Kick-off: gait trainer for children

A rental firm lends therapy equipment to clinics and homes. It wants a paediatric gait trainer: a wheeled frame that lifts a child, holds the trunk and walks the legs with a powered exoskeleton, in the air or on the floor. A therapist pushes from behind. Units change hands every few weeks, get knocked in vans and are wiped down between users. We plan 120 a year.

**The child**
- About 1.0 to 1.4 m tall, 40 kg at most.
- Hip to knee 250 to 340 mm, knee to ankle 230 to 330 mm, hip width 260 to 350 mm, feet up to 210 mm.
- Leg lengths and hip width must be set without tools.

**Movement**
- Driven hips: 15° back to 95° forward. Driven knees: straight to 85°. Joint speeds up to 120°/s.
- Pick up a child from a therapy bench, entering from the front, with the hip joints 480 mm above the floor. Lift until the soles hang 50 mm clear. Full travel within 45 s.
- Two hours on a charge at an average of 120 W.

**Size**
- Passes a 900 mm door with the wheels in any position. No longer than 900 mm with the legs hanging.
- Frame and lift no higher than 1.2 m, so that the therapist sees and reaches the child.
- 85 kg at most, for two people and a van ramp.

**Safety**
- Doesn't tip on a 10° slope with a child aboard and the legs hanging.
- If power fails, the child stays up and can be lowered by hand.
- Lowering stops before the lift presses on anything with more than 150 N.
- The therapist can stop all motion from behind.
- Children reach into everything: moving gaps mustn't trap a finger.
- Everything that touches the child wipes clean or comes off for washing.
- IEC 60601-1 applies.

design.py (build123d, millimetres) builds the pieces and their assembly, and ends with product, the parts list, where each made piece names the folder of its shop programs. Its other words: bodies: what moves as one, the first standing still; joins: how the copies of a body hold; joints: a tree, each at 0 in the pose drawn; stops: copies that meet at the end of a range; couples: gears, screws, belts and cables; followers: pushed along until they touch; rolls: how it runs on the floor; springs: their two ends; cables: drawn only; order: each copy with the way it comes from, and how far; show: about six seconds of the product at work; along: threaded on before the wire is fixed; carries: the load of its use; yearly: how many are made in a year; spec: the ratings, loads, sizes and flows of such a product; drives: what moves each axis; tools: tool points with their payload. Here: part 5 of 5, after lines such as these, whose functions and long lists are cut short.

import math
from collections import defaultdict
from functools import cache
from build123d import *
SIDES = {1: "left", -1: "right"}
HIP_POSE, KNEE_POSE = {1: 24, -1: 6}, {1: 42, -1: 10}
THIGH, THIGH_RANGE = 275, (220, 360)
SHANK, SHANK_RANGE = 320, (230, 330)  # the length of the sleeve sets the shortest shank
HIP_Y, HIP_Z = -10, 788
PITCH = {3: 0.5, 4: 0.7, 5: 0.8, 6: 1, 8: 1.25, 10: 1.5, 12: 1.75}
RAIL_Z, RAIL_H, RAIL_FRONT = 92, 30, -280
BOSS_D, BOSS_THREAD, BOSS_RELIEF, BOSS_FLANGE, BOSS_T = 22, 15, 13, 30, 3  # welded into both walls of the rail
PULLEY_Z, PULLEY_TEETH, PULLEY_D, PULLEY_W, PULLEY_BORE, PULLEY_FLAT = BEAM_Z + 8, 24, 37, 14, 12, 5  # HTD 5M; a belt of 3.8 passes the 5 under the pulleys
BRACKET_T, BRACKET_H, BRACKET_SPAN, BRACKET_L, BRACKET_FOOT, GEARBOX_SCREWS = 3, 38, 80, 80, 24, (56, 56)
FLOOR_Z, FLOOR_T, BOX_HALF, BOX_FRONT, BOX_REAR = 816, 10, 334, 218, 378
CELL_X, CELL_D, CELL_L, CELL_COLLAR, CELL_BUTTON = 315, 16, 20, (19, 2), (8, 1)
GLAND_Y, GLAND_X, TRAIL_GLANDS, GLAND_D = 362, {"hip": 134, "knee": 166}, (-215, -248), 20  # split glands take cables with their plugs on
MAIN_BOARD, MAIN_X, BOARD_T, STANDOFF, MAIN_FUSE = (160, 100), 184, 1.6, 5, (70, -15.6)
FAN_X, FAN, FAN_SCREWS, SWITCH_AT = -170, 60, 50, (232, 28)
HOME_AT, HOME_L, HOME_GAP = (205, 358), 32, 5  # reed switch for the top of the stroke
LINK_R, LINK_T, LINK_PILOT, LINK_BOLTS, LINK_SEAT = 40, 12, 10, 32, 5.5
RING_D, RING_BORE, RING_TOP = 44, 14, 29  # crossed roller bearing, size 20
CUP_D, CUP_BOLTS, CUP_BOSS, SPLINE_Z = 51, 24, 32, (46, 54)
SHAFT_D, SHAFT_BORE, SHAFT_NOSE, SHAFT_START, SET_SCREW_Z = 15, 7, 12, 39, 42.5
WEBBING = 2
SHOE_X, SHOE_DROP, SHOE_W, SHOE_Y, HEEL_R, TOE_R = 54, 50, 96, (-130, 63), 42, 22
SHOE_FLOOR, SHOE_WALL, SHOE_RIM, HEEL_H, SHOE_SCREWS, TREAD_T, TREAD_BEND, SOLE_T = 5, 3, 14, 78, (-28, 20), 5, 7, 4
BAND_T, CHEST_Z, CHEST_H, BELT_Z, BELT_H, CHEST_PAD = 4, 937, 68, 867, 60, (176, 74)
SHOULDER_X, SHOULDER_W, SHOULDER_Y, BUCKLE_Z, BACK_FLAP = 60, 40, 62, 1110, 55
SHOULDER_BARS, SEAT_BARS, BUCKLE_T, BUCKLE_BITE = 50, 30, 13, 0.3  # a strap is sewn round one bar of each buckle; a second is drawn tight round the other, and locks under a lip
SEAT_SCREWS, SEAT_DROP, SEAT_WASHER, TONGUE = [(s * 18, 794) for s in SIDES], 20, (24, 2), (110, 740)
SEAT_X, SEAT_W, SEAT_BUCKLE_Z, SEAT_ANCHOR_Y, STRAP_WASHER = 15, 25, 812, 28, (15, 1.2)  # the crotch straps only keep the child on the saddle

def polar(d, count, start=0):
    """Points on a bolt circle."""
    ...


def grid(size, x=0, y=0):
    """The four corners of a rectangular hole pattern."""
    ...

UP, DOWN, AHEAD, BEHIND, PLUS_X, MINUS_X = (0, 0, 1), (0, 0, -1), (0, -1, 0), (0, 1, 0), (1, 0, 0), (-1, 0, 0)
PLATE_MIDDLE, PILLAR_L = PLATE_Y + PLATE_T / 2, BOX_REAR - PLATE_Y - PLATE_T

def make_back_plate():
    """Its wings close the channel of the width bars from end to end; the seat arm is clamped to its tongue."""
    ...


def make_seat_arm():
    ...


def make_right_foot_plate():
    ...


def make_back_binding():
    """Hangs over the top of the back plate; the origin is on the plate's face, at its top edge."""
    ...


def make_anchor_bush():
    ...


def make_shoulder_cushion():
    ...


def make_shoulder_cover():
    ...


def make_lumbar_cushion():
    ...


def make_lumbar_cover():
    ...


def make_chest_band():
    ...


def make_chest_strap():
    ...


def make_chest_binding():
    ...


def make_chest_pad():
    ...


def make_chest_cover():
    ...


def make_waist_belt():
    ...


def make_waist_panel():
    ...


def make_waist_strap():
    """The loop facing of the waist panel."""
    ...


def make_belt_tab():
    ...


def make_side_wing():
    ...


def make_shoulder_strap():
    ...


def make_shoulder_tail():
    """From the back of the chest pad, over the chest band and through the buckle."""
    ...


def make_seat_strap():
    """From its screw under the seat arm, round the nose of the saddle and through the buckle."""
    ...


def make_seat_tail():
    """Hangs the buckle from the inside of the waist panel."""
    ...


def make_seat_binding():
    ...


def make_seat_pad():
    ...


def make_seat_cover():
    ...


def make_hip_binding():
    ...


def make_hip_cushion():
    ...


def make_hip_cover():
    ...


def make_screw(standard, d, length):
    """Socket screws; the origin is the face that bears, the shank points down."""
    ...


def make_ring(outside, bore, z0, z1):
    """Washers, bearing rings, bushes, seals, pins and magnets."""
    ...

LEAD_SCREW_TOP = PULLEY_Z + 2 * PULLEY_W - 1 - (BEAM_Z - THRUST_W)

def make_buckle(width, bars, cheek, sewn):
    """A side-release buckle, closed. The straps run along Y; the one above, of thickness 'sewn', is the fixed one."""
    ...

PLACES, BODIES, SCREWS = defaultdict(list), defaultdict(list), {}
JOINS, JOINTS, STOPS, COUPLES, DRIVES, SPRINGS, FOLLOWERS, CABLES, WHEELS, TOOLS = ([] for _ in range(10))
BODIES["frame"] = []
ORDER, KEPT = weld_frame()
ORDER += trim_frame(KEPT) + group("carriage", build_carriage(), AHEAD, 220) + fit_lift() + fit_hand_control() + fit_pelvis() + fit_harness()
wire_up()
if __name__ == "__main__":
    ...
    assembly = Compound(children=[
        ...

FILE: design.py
        *[at * make_right_foot_plate() for at in PLACES["Right foot plate"]],  # Right foot plate
        *[at * make_back_plate() for at in PLACES["Back plate"]],  # Back plate
        *[at * make_back_binding() for at in PLACES["Back binding"]],  # Back binding
        *[at * make_shoulder_cushion() for at in PLACES["Shoulder cushion"]],  # Shoulder cushion
        *[at * make_shoulder_cover() for at in PLACES["Shoulder cover"]],  # Shoulder cover
        *[at * make_lumbar_cushion() for at in PLACES["Lumbar cushion"]],  # Lumbar cushion
        *[at * make_lumbar_cover() for at in PLACES["Lumbar cover"]],  # Lumbar cover
        *[at * make_chest_band() for at in PLACES["Chest band"]],  # Chest band
        *[at * make_waist_belt() for at in PLACES["Waist belt"]],  # Waist belt
        *[at * make_belt_tab() for at in PLACES["Belt tab"]],  # Belt tab
        *[at * make_chest_strap() for at in PLACES["Chest strap"]],  # Chest strap
        *[at * make_waist_strap() for at in PLACES["Waist strap"]],  # Waist strap
        *[at * make_waist_panel() for at in PLACES["Waist panel"]],  # Waist panel
        *[at * make_chest_binding() for at in PLACES["Chest binding"]],  # Chest binding
        *[at * make_chest_pad() for at in PLACES["Chest pad"]],  # Chest pad
        *[at * make_chest_cover() for at in PLACES["Chest cover"]],  # Chest cover
        *[at * make_side_wing() for at in PLACES["Side wing"]],  # Side wing
        *[at * make_shoulder_strap() for at in PLACES["Shoulder strap"]],  # Shoulder strap
        *[at * make_shoulder_tail() for at in PLACES["Shoulder tail"]],  # Shoulder tail
        *[at * make_seat_strap() for at in PLACES["Seat strap"]],  # Seat strap
        *[at * make_seat_tail() for at in PLACES["Seat tail"]],  # Seat tail
        *[at * make_seat_arm() for at in PLACES["Seat arm"]],  # Seat arm
        *[at * make_seat_binding() for at in PLACES["Seat binding"]],  # Seat binding
        *[at * make_seat_pad() for at in PLACES["Seat pad"]],  # Seat pad
        *[at * make_seat_cover() for at in PLACES["Seat cover"]],  # Seat cover
        *[at * make_hip_binding() for at in PLACES["Hip binding"]],  # Hip binding
        *[at * make_hip_cushion() for at in PLACES["Hip cushion"]],  # Hip cushion
        *[at * make_hip_cover() for at in PLACES["Hip cover"]],  # Hip cover
        *[at * make_buckle(SHOULDER_W, SHOULDER_BARS, 4, BAND_T) for at in PLACES["Shoulder buckle"]],  # Shoulder buckle
        *[at * make_buckle(SEAT_W, SEAT_BARS, 1.8, WEBBING) for at in PLACES["Seat buckle"]],  # Seat buckle
        *[at * make_ring(SEAT_WASHER[0], 8.4, 0, SEAT_WASHER[1]) for at in PLACES["Seat washer"]],  # Seat washer
        *[at * make_ring(STRAP_WASHER[0], 5.3, 0, STRAP_WASHER[1]) for at in PLACES["Strap washer"]],  # Strap washer
        *[at * make_screw("ISO4762", 8, 16) for at in PLACES["Cap screw M8x16, nylon locking patch"]],  # Cap screw M8x16, nylon locking patch
        *[at * make_screw("ISO10642", 5, 16) for at in PLACES["Countersunk screw M5x16, thread lock"]],  # Countersunk screw M5x16, thread lock
        *[at * make_anchor_bush() for at in PLACES["Anchor bush"]],  # Anchor bush
        *[at * make_screw("ISO7380", 5, 14) for at in PLACES["Button screw M5x14, nylon locking patch"]],  # Button screw M5x14, nylon locking patch
    ])

STEEL, ALLOY, SHEET = "mild steel S235", "aluminium 6061-T6", "aluminium 5052-H32"
WHITE, BLUE, BLACK, SILVER, BLUE_PLASTIC = "#f1f0ee paint", "#27a5ec paint", "#202022 paint", "aluminium", "#2a92dc plastic"
GREY, DARK, FOAM = "#a5a39e fabric", "#2e2e30 fabric", "#4a4a4c rubber"
CASTOR = "twin-wheel castor 75 mm with total-lock brake on wheel and swivel, M12 stem, 75 kg"
LIFT_MOTOR = "brushless bevel gear motor 24 V 120 W, 180 rpm, 3.5 N m, back-drivable, with Hall encoder"


def made(folder, material, finish, **more):
    return {"folder": folder, "material": material, "finish": finish, **more}


def bought(name, **more):
    return {"bought": name, **more}


def threads(male, d, spots, start, end, pitch=None):
    return [{"male": male, "d": d, "pitch": pitch or PITCH[d], "from": [x, y, start], "to": [x, y, end]} for x, y in spots]


WALK_Z, STEP, SOLE_DROP = 644, 240, SHOE_DROP + TREAD_T + SOLE_T  # in stance the sole stands on the floor and shares the weight with the saddle


def stance(ahead, pitch=0):
    """Hip, knee and ankle angles that stand a sole on the floor, so far ahead of the hip and rocked on its heel (+) or toe (-)."""
    edge = SHOE_Y[1] if pitch > 0 else SHOE_Y[0]
    reach = Vector(edge - ahead, -WALK_Z) + Vector(-edge, SOLE_DROP).rotate(Axis.Z, -pitch)
    knee = math.acos((reach.length ** 2 - THIGH ** 2 - SHANK ** 2) / (2 * THIGH * SHANK))
    hip = math.atan2(-reach.X, -reach.Y) + math.atan2(SHANK * math.sin(knee), THIGH + SHANK * math.cos(knee))
    return math.degrees(hip), math.degrees(knee), math.degrees(hip - knee) - pitch


def stride(left, right, seconds, **more):
    """Hip, knee and ankle angles of both legs, counted from standing straight."""
    move = {f"{SIDES[s]} {name}": round(angle - pose, 1) for s, leg in ((1, left), (-1, right)) for name, pose, angle in zip(("hip", "knee", "ankle"), (HIP_POSE[s], KNEE_POSE[s], 0), leg)}
    return {"move": move | more, "seconds": seconds}


# One gait cycle in sixteenths: nine places on the floor from heel strike to push-off, and seven in swing
SWING = [(19, 50, -7), (26, 60, 0), (31, 61, 0), (34, 58, 0), (33, 48, 0), (30, 36, 0), (26, 25, -2)]
GAIT = [stance(STEP * (0.6 - k / 8), pitch) for k, pitch in enumerate((10, 5, 0, 0, 0, 0, 0, -6, -12))] + SWING
product = {
    "name": "Paediatric gait trainer with a powered lower limb exoskeleton",
    "yearly": 120,
    "pieces": {
        "Base rail": made("base_rail", STEEL, WHITE),
        "Castor boss": made("castor_boss", STEEL, WHITE),
        "Front post": made("front_post", STEEL, WHITE),
        "Rear post": made("rear_post", STEEL, WHITE),
        "Bolt sleeve": made("bolt_sleeve", STEEL, WHITE),
        "Strut": made("strut", STEEL, WHITE),
        "Handrail": made("handrail", STEEL, WHITE),
        "Screw steady": made("screw_steady", STEEL, WHITE),
        "Column web": made("column_web", STEEL, WHITE),
        "Left column head": made("left_column_head", STEEL, WHITE),
        "Cross tube": made("cross_tube", STEEL, WHITE),
        "Right column head": made("right_column_head", STEEL, WHITE),
        "Toe cap": made("toe_cap", "PA12", BLUE_PLASTIC),
        "Grip cap": made("grip_cap", "PA12", BLUE_PLASTIC),
        "Column panel": made("column_panel", SHEET, BLUE),
        "Cross plate": made("cross_plate", ALLOY, BLACK),
        "Bushing block": made("bushing_block", ALLOY, BLACK),
        "Floor plate": made("floor_plate", ALLOY, SILVER),
        "Hood": made("hood", SHEET, WHITE),
        "Vent grille": made("vent_grille", "PA12", "black plastic"),
        "Main board": made("main_board", "FR4", "green plastic"),
        "Mount tube": made("mount_tube", STEEL, BLACK),
        "Mount flange": made("mount_flange", STEEL, BLACK),
        "Pelvis flange": made("pelvis_flange", STEEL, BLACK),
        "Battery strap": made("battery_strap", SHEET, SILVER),
        "Rear panel": made("rear_panel", SHEET, WHITE),
        "Shaft foot": made("shaft_foot", ALLOY, WHITE),
        "Guide shaft": made("guide_shaft", "hardened shaft steel", "chrome"),
        "Nut arm": made("nut_arm", ALLOY, SILVER),
        "Beam tray": made("beam_tray", SHEET, WHITE),
        "Pulley spacer": made("pulley_spacer", "stainless steel 303", "stainless steel"),
        "Pulley collar": made("pulley_collar", "stainless steel 303", "stainless steel"),
        "Pulley flange": made("pulley_flange", "stainless steel 304", "stainless steel"),
        "Motor bracket": made("motor_bracket", SHEET, SILVER),
        "Driver board": made("driver_board", "FR4", "green plastic"),
        "Beam lid": made("beam_lid", SHEET, BLUE),
        "Left end cap": made("left_end_cap", "PA12", WHITE),
        "Right end cap": made("right_end_cap", "PA12", WHITE),
        "Handset holder": made("handset_holder", "PA12", "white plastic"),
        "Pelvis beam": made("pelvis_beam", ALLOY, SILVER),
        "Width bar": made("width_bar", ALLOY, SILVER),
        "Hip bracket": made("hip_bracket", ALLOY, SILVER),
        "Left thigh link": made("left_thigh_link", ALLOY, SILVER),
        "Thigh rod": made("thigh_rod", "alloy steel 42CrMo4", "chrome"),
        "Left knee bracket": made("left_knee_bracket", ALLOY, SILVER),
        "Left shank link": made("left_shank_link", ALLOY, SILVER),
        "Shank rod": made("shank_rod", "stainless steel 303", "stainless steel"),
        "Motor housing": made("motor_housing", ALLOY, SILVER),
        "End shield": made("end_shield", ALLOY, SILVER),
        "Rotor shaft": made("rotor_shaft", "alloy steel 42CrMo4", "steel"),
        "Drive cap": made("drive_cap", ALLOY, "aluminium"),
        "Plug cradle": made("plug_cradle", "PA12", "#d9d8d4 paint"),
        "Plug lid": made("plug_lid", "PA12", "#d9d8d4 paint"),
        "Gear housing": made("gear_housing", ALLOY, SILVER),
        "Drive cover": made("drive_cover", "ABS", "#d9d8d4 paint"),
        "Encoder rod": made("encoder_rod", "stainless steel 303", "stainless steel"),
        "Centring sleeve": made("centring_sleeve", "stainless steel 303", "stainless steel"),
        "Stop guard": made("stop_guard", "PA12", "#d9d8d4 paint"),
        "Joint pad": made("joint_pad", "foam", "#4a4a4c fabric"),
        "Left ankle housing": made("left_ankle_housing", ALLOY, SILVER),
        "Left foot plate": made("left_foot_plate", SHEET, BLACK),
        "Ankle plunger": made("ankle_plunger", "phosphor bronze", "bronze"),
        "Ankle spring": made("ankle_spring", "spring steel", "steel"),
        "Shoe": made("shoe", "PA12", "black plastic"),
        "Toe plate": made("toe_plate", SHEET, BLACK),
        "Toe insole": made("toe_insole", "foam", "#4a4a4c fabric"),
        "Insole": made("insole", "foam", "#4a4a4c fabric"),
        "Sole": made("sole", "rubber", "black rubber"),
        "Toe strap": made("toe_strap", "fabric", DARK),
        "Instep strap": made("instep_strap", "fabric", DARK),
        "Toe closure": made("toe_closure", "fabric", DARK),
        "Instep closure": made("instep_closure", "fabric", GREY),
        "Ankle strap": made("ankle_strap", "fabric", GREY),
        "Left thigh shell": made("left_thigh_shell", ALLOY, SILVER),
        "Right thigh shell": made("right_thigh_shell", ALLOY, SILVER),
        "Thigh closure": made("thigh_closure", "fabric", GREY),
        "Thigh patch": made("thigh_patch", "fabric", "#77736f fabric"),
        "Thigh liner": made("thigh_liner", "foam", GREY),
        "Thigh pad": made("thigh_pad", "foam", GREY),
        "Thigh pad binding": made("thigh_pad_binding", "fabric", DARK),
        "Thigh strap": made("thigh_strap", "fabric", GREY),
        "Shin binding": made("shin_binding", "fabric", DARK),
        "Shin plate": made("shin_plate", SHEET, SILVER),
        "Shin cushion": made("shin_cushion", "foam", FOAM),
        "Shin cover": made("shin_cover", "fabric", GREY),
        "Shin strap": made("shin_strap", "fabric", GREY),
        "Shin closure": made("shin_closure", "fabric", GREY),
        "Shin arm": made("shin_arm", SHEET, SILVER),
        "Right thigh link": made("right_thigh_link", ALLOY, SILVER),
        "Right knee bracket": made("right_knee_bracket", ALLOY, SILVER),
        "Right shank link": made("right_shank_link", ALLOY, SILVER),
        "Right ankle housing": made("right_ankle_housing", ALLOY, SILVER),
        "Right foot plate": made("right_foot_plate", SHEET, BLACK),
        "Back plate": made("back_plate", SHEET, SILVER),
        "Back binding": made("back_binding", "fabric", DARK),
        "Shoulder cushion": made("shoulder_cushion", "foam", FOAM),
        "Shoulder cover": made("shoulder_cover", "fabric", GREY),
        "Lumbar cushion": made("lumbar_cushion", "foam", FOAM),
        "Lumbar cover": made("lumbar_cover", "fabric", GREY),
        "Chest band": made("chest_band", "fabric", DARK),
        "Waist belt": made("waist_belt", "fabric", DARK),
        "Belt tab": made("belt_tab", "fabric", GREY),
        "Chest strap": made("chest_strap", "fabric", GREY),
        "Waist strap": made("waist_strap", "fabric", "#77736f fabric"),
        "Waist panel": made("waist_panel", "fabric", DARK),
        "Chest binding": made("chest_binding", "fabric", DARK),
        "Chest pad": made("chest_pad", "foam", FOAM),
        "Chest cover": made("chest_cover", "fabric", GREY),
        "Side wing": made("side_wing", "foam", GREY),
        "Shoulder strap": made("shoulder_strap", "fabric", GREY),
        "Shoulder tail": made("shoulder_tail", "fabric", GREY),
        "Seat strap": made("seat_strap", "fabric", GREY),
        "Seat tail": made("seat_tail", "fabric", GREY),
        "Seat arm": made("seat_arm", SHEET, BLACK),
        "Seat binding": made("seat_binding", "fabric", DARK),
        "Seat pad": made("seat_pad", "foam", FOAM),
        "Seat cover": made("seat_cover", "fabric", DARK),
        "Hip binding": made("hip_binding", "fabric", DARK),
        "Hip cushion": made("hip_cushion", "foam", FOAM),
        "Hip cover": made("hip_cover", "fabric", GREY),
        "Anchor bush": made("anchor_bush", "stainless steel 303", "stainless steel"),
        "Rail plug": bought("tube plug 40 x 30", finish="white plastic", material="PP", grams=8),
        "Steady bush": bought("flanged plain bush 12 x 16 x 10", finish="white plastic", material="acetal (POM)", grams=2),
        "Castor stem": bought(CASTOR, finish="zinc steel", material="steel", grams=65, threads=threads(True, 12, [(0, 0)], RAIL_Z - BOSS_T, RAIL_Z - BOSS_T + 15)),
        "Castor body": bought(CASTOR, finish="#e8e4da plastic", material="PA6", grams=110),
        "Castor pedal": bought(CASTOR, finish="#e8e4da plastic", material="PA6", grams=8),
        "Castor wheel": bought(CASTOR, finish="white plastic", material="PA6", grams=70),
        "Castor tyre": bought(CASTOR, finish="#4b4744 rubber", material="rubber", grams=20),
        "Ball bushing": bought("self-aligning linear ball bushing 25 x 40 x 58, 3900 N", finish="steel", material="steel", grams=130),
        "Cable gland": bought("split cable gland M20x1.5 with an insert for a 6 mm cable", finish="black plastic", material="PC", grams=12, threads=threads(True, GLAND_D, [(0, 0)], 0, -FLOOR_T, 1.5)),
        "Gland nut": bought("split lock nut M20x1.5 for a cable gland", finish="black plastic", material="PC", grams=2, threads=threads(False, GLAND_D, [(0, 0)], 0, 5, 1.5)),
        "Blanking plug": bought("blanking plug for a 14 mm hole", finish="black rubber", material="TPE", grams=0.6),
        "Post screw": bought("ISO7380 M5x8", finish="blackened steel"),
        "Safety edge": bought("pressure-sensitive safety edge 12 x 6 with moulded corners, self-adhesive, 8k2 end resistor", finish="black rubber", material="rubber EPDM", grams=90),
        "Yoke edge": bought("pressure-sensitive safety edge 25 x 20, 670 long, self-adhesive, 8k2 end resistor", finish="#8d8d8a rubber", material="rubber EPDM", grams=170),
        "Landing buffer": bought("rubber buffer ring 25 x 40 x 30", finish="black rubber", material="rubber", grams=27),
        "Hand control": bought("CAN hand control with display and six keys, 24 V 1 W, with lead and GX12 plug", finish="#d9d8d4 plastic", material="ABS", grams=180),
        "Crank": bought("hand crank with a 5 mm hexagon key", finish="blackened steel", material="steel", grams=50),
        "Washer M8": bought("ISO7089 M8"),
        "Lift-off switch": bought("reed limit switch in an M8x1 barrel, 10 W", finish="black plastic", material="brass", grams=8, threads=threads(True, 8, [(0, 0)], 0, -HOME_L, 1)),
        "Load cell": bought("button load cell 1000 N in an M16x1.5 barrel, with ratiometric amplifier, 3.3 V", finish="stainless steel", material="stainless steel 304", grams=35, threads=threads(True, CELL_D, [(0, 0)], 0, -CELL_L, 1.5)),
        "Board standoff": bought("hexagon standoff M3 x 5, male and female", finish="brass", material="brass", grams=1, threads=threads(True, 3, [(0, 0)], 0, -6) + threads(False, 3, [(0, 0)], STANDOFF, 0.2)),
        "Panel pillar": bought("hexagon standoff M4, male and female", finish="zinc steel", material="steel", grams=25, threads=threads(True, 4, [(0, 0)], 0, -8) + threads(False, 4, [(0, 0)], PILLAR_L, PILLAR_L - 10)),
        "Clinch nut M4": bought("CLINCH M4"),
        "Home switch": bought("reed limit switch in an M8x1 barrel, 10 W", finish="black plastic", material="brass", grams=8, threads=threads(True, 8, [(0, 0)], 0, -HOME_L, 1)),
        "Switch nut": bought("ISO4035 M8x1"),

        "Charge socket": bought("JACK 5.5x2.1"),
        "Hand control socket": bought("panel socket GX12, four poles", finish="chrome", material="zinc", grams=8, threads=threads(True, 12, [(0, 0)], 0, -9, 1)),
        "Battery": bought("lithium-ion battery 25.2 V 10 Ah, 40 A, with protection board, thermistor and keyed XT60 plug", finish="#24508c plastic", grams=1400),
        "Fan": bought("fan 60 x 15, 24 V 1.5 W", finish="black plastic", material="PBT-GF30", grams=45, threads=threads(False, 4, grid((FAN_SCREWS, FAN_SCREWS)), 0, 15)),
        "Main switch": bought("SWITCH rocker"),
        "Set screw M6x10, thread lock": bought("ISO4026 M6x10"),
        "Lead nut": bought("lead screw Tr20x4 with bronze flange nut", finish="bronze", material="phosphor bronze", grams=130),
        "Lead screw": bought("lead screw Tr20x4 with bronze flange nut", finish="steel", material="steel C45", grams=1400, threads=threads(True, 10, [(0, 0)], LEAD_SCREW_TOP, LEAD_SCREW_TOP + 15)),
        "Bearing 6002 inner ring": bought("BEARING 6002"),
        "Bearing 6002 outer ring": bought("BEARING 6002"),
        "Home magnet": bought("MAGNET 10x3"),
        "Clinch nut M5": bought("CLINCH M5"),
        "Idler hub": bought("smooth belt idler 30 x 26 on two ball bearings, M6 hub", finish="steel", material="steel", grams=22, threads=threads(False, 6, [(0, 0)], 0, 12)),
        "Idler roller": bought("smooth belt idler 30 x 26 on two ball bearings, M6 hub", finish="aluminium", material="aluminium", grams=50),
        "Washer M6": bought("ISO7089 M6"),
        "Screw pulley": bought("timing pulley HTD 5M without flanges, 24 teeth, 11 wide, 12 mm bore with flat", finish="aluminium", material="aluminium", grams=26),
        "Lock nut M10": bought("ISO7040 M10"),
        "Lift motor": bought(LIFT_MOTOR, finish="dark grey paint", material="aluminium", grams=1050, threads=threads(False, 5, grid(GEARBOX_SCREWS), 0, 10)),
        "Lift motor shaft": bought(LIFT_MOTOR, finish="steel", material="steel", grams=50),
        "Motor pulley": bought("twin timing pulley HTD 5M, 24 teeth, 12 mm bore with flat", finish="aluminium", material="aluminium", grams=70, threads=[{"male": False, "d": 4, "pitch": PITCH[4], "from": [PULLEY_D / 2 - 2, 0, PULLEY_W / 2], "to": [PULLEY_FLAT, 0, PULLEY_W / 2]}]),
        "Set screw M4x5, thread lock": bought("ISO4026 M4x5"),
        "Toothed belt": bought("toothed belt HTD 830-5M-9", finish="black rubber", material="rubber", grams=30),
        "Emergency stop button": bought("emergency stop button 22 mm, latching, two break contacts 24 V 2 A", finish="#d01818 plastic", grams=45, threads=threads(True, 22, [(0, 0)], 0, -14, 1)),
        "Stop button nut": bought("panel nut M22x1", finish="black plastic", material="PA6", grams=2, threads=threads(False, 22, [(0, 0)], 0, 6, 1)),
        "Spring pin": bought("spring pin ISO 8752 5 x 28", finish="steel", material="spring steel", grams=3),
        "Rod plug": bought("round tube plug for a 12 mm bore", finish="#c8c8c6 plastic", material="PP", grams=1),
        "Stator": bought("frameless brushless motor 60 mm, 24 V 140 W, 0.45 N m, 3000 rpm, with Hall sensors", finish="copper", material="steel", grams=190),
        "Rotor": bought("frameless brushless motor 60 mm, 24 V 140 W, 0.45 N m, 3000 rpm, with Hall sensors", finish="blackened steel", material="steel", grams=62),
        "Wave generator": bought("strain wave gear set size 20, ratio 120", finish="steel", material="steel", grams=95, threads=[{"male": False, "d": 4, "pitch": PITCH[4], "from": [11, 0, SET_SCREW_Z], "to": [SHAFT_NOSE / 2, 0, SET_SCREW_Z]}]),
        "Bearing 6802 inner ring": bought("BEARING 6802", clearance="C3"),
        "Bearing 6802 outer ring": bought("BEARING 6802", clearance="C3"),
        "Shaft seal": bought("radial shaft seal 15 x 24 x 4", finish="black rubber", material="rubber NBR", grams=2),
        "Lead bush": bought("rubber cable sleeve 10 x 11", finish="black rubber", material="rubber", grams=0.4),
        "Rod seal": bought("radial sealing ring 6 x 10 x 2", finish="black rubber", material="rubber NBR", grams=0.2),
        "Wave spring": bought("wave spring washer for a 24 mm bearing", finish="steel", material="spring steel", grams=0.4),
        "O-ring": bought("ORING 67x1.5"),
        "Flexspline": bought("strain wave gear set size 20, ratio 120", finish="steel", material="steel", grams=45),
        "Stop dowel": bought("hardened dowel pin ISO 8734 6 x 24", finish="steel", material="bearing steel 100Cr6", grams=5),
        "Stop buffer": bought("polyurethane sleeve 6 x 10 x 14", finish="black rubber", material="TPU", grams=1),
        "Output bearing outer ring": bought("sealed crossed roller bearing 14 x 70 x 19 with mounting holes", finish="steel", material="steel", grams=230),
        "Output bearing inner ring": bought("sealed crossed roller bearing 14 x 70 x 19 with mounting holes", finish="steel", material="steel", grams=175, threads=threads(False, 5, polar(LINK_BOLTS, 6), LINK_PILOT, LINK_PILOT + 9) + threads(False, 5, polar(CUP_BOLTS, 6, 30), RING_TOP, RING_TOP - 10)),
        "Circular spline": bought("strain wave gear set size 20, ratio 120", finish="steel", material="steel", grams=105),
        "Encoder magnet": bought("MAGNET 4x3"),
        "Stop pin": bought("hardened dowel pin ISO 8734 8 x 30", finish="steel", material="bearing steel 100Cr6", grams=12),
        "Cable clip": bought("P-clip for a 6 mm cable", finish="black plastic", material="PA6", grams=1),
        "Cable grip": bought("slit rubber bush with two flanges for a 6 mm cable, in a 10 mm seat", finish="black rubber", material="rubber EPDM", grams=1.5),
        "Insert M3": bought("INSERT M3x6"),
        "Cross pin": bought("hardened dowel pin ISO 8734 5 x 24", finish="steel", material="bearing steel 100Cr6", grams=4),
        "Clamp lever": bought("adjustable clamp lever M6 x 25", finish="black plastic", material="steel", grams=35, threads=threads(True, 6, [(0, 0)], 0, -25)),
        "Width lever": bought("adjustable clamp lever M8 x 25", finish="black plastic", material="steel", grams=70, threads=threads(True, 8, [(0, 0)], 0, -25)),
        "Ankle bush": bought("flanged self-lubricating plain bush 10 x 12 x 6, 60 MPa", finish="bronze", material="phosphor bronze", grams=3),
        "Ankle pin": bought("hardened dowel pin ISO 8734 10 x 24", finish="steel", material="bearing steel 100Cr6", grams=15),
        "Depth knob": bought("star knob M6 x 35", finish="black plastic", material="steel", grams=14, threads=threads(True, 6, [(0, 0)], 0, -35)),
        "Pad knob": bought("star knob M6 x 16", finish="black plastic", material="steel", grams=14, threads=threads(True, 6, [(0, 0)], 0, -16)),
        "Shoulder buckle": bought("side-release buckle 40 mm, adjustable, 1500 N", finish="black plastic", material="acetal (POM)", grams=22),
        "Seat buckle": bought("side-release buckle 25 mm, adjustable, 1000 N", finish="black plastic", material="acetal (POM)", grams=12),
        "Seat washer": bought("large washer ISO 7093 8.4 x 24 x 2", finish="zinc steel", material="steel", grams=6),
        "Strap washer": bought("large washer ISO 7093 5.3 x 15 x 1.2", finish="zinc steel", material="steel", grams=1.5),
        **{piece: bought(f"{standard} M{d}x{length}") for piece, (standard, d, length) in SCREWS.items()},
    },
    "bodies": dict(BODIES),
    "joins": JOINS,
    "joints": JOINTS,
    "stops": STOPS,
    "couples": COUPLES,
    "springs": SPRINGS,
    "followers": FOLLOWERS,
    "drives": DRIVES,
    "tools": TOOLS,
    "rolls": {"along": AHEAD, "wheels": WHEELS},
    "cables": CABLES,  # rails and loads are listed above wire_up()
    "order": ORDER,
    "carries": [{"on": ["Seat pad-1"], "newtons": 400}],
    "show": [stride(GAIT[0], GAIT[8], 0.6), {"move": {"lift": WALK_Z - HIP_Z}, "seconds": 1},
             *[stride(GAIT[k % 16], GAIT[(k + 8) % 16], 0.15, roll=k * STEP / 8) | {"steady": True} for k in range(1, 25)],
             {"move": {"lift": 0}, "seconds": 1}, stride(*[(HIP_POSE[s], KNEE_POSE[s], 0) for s in SIDES], 0.6)],
    "spec": {"size": [None, None, 1216], "grams": 70000, "volts": 25.2, "watts": 120, "run_hours": 2},
}
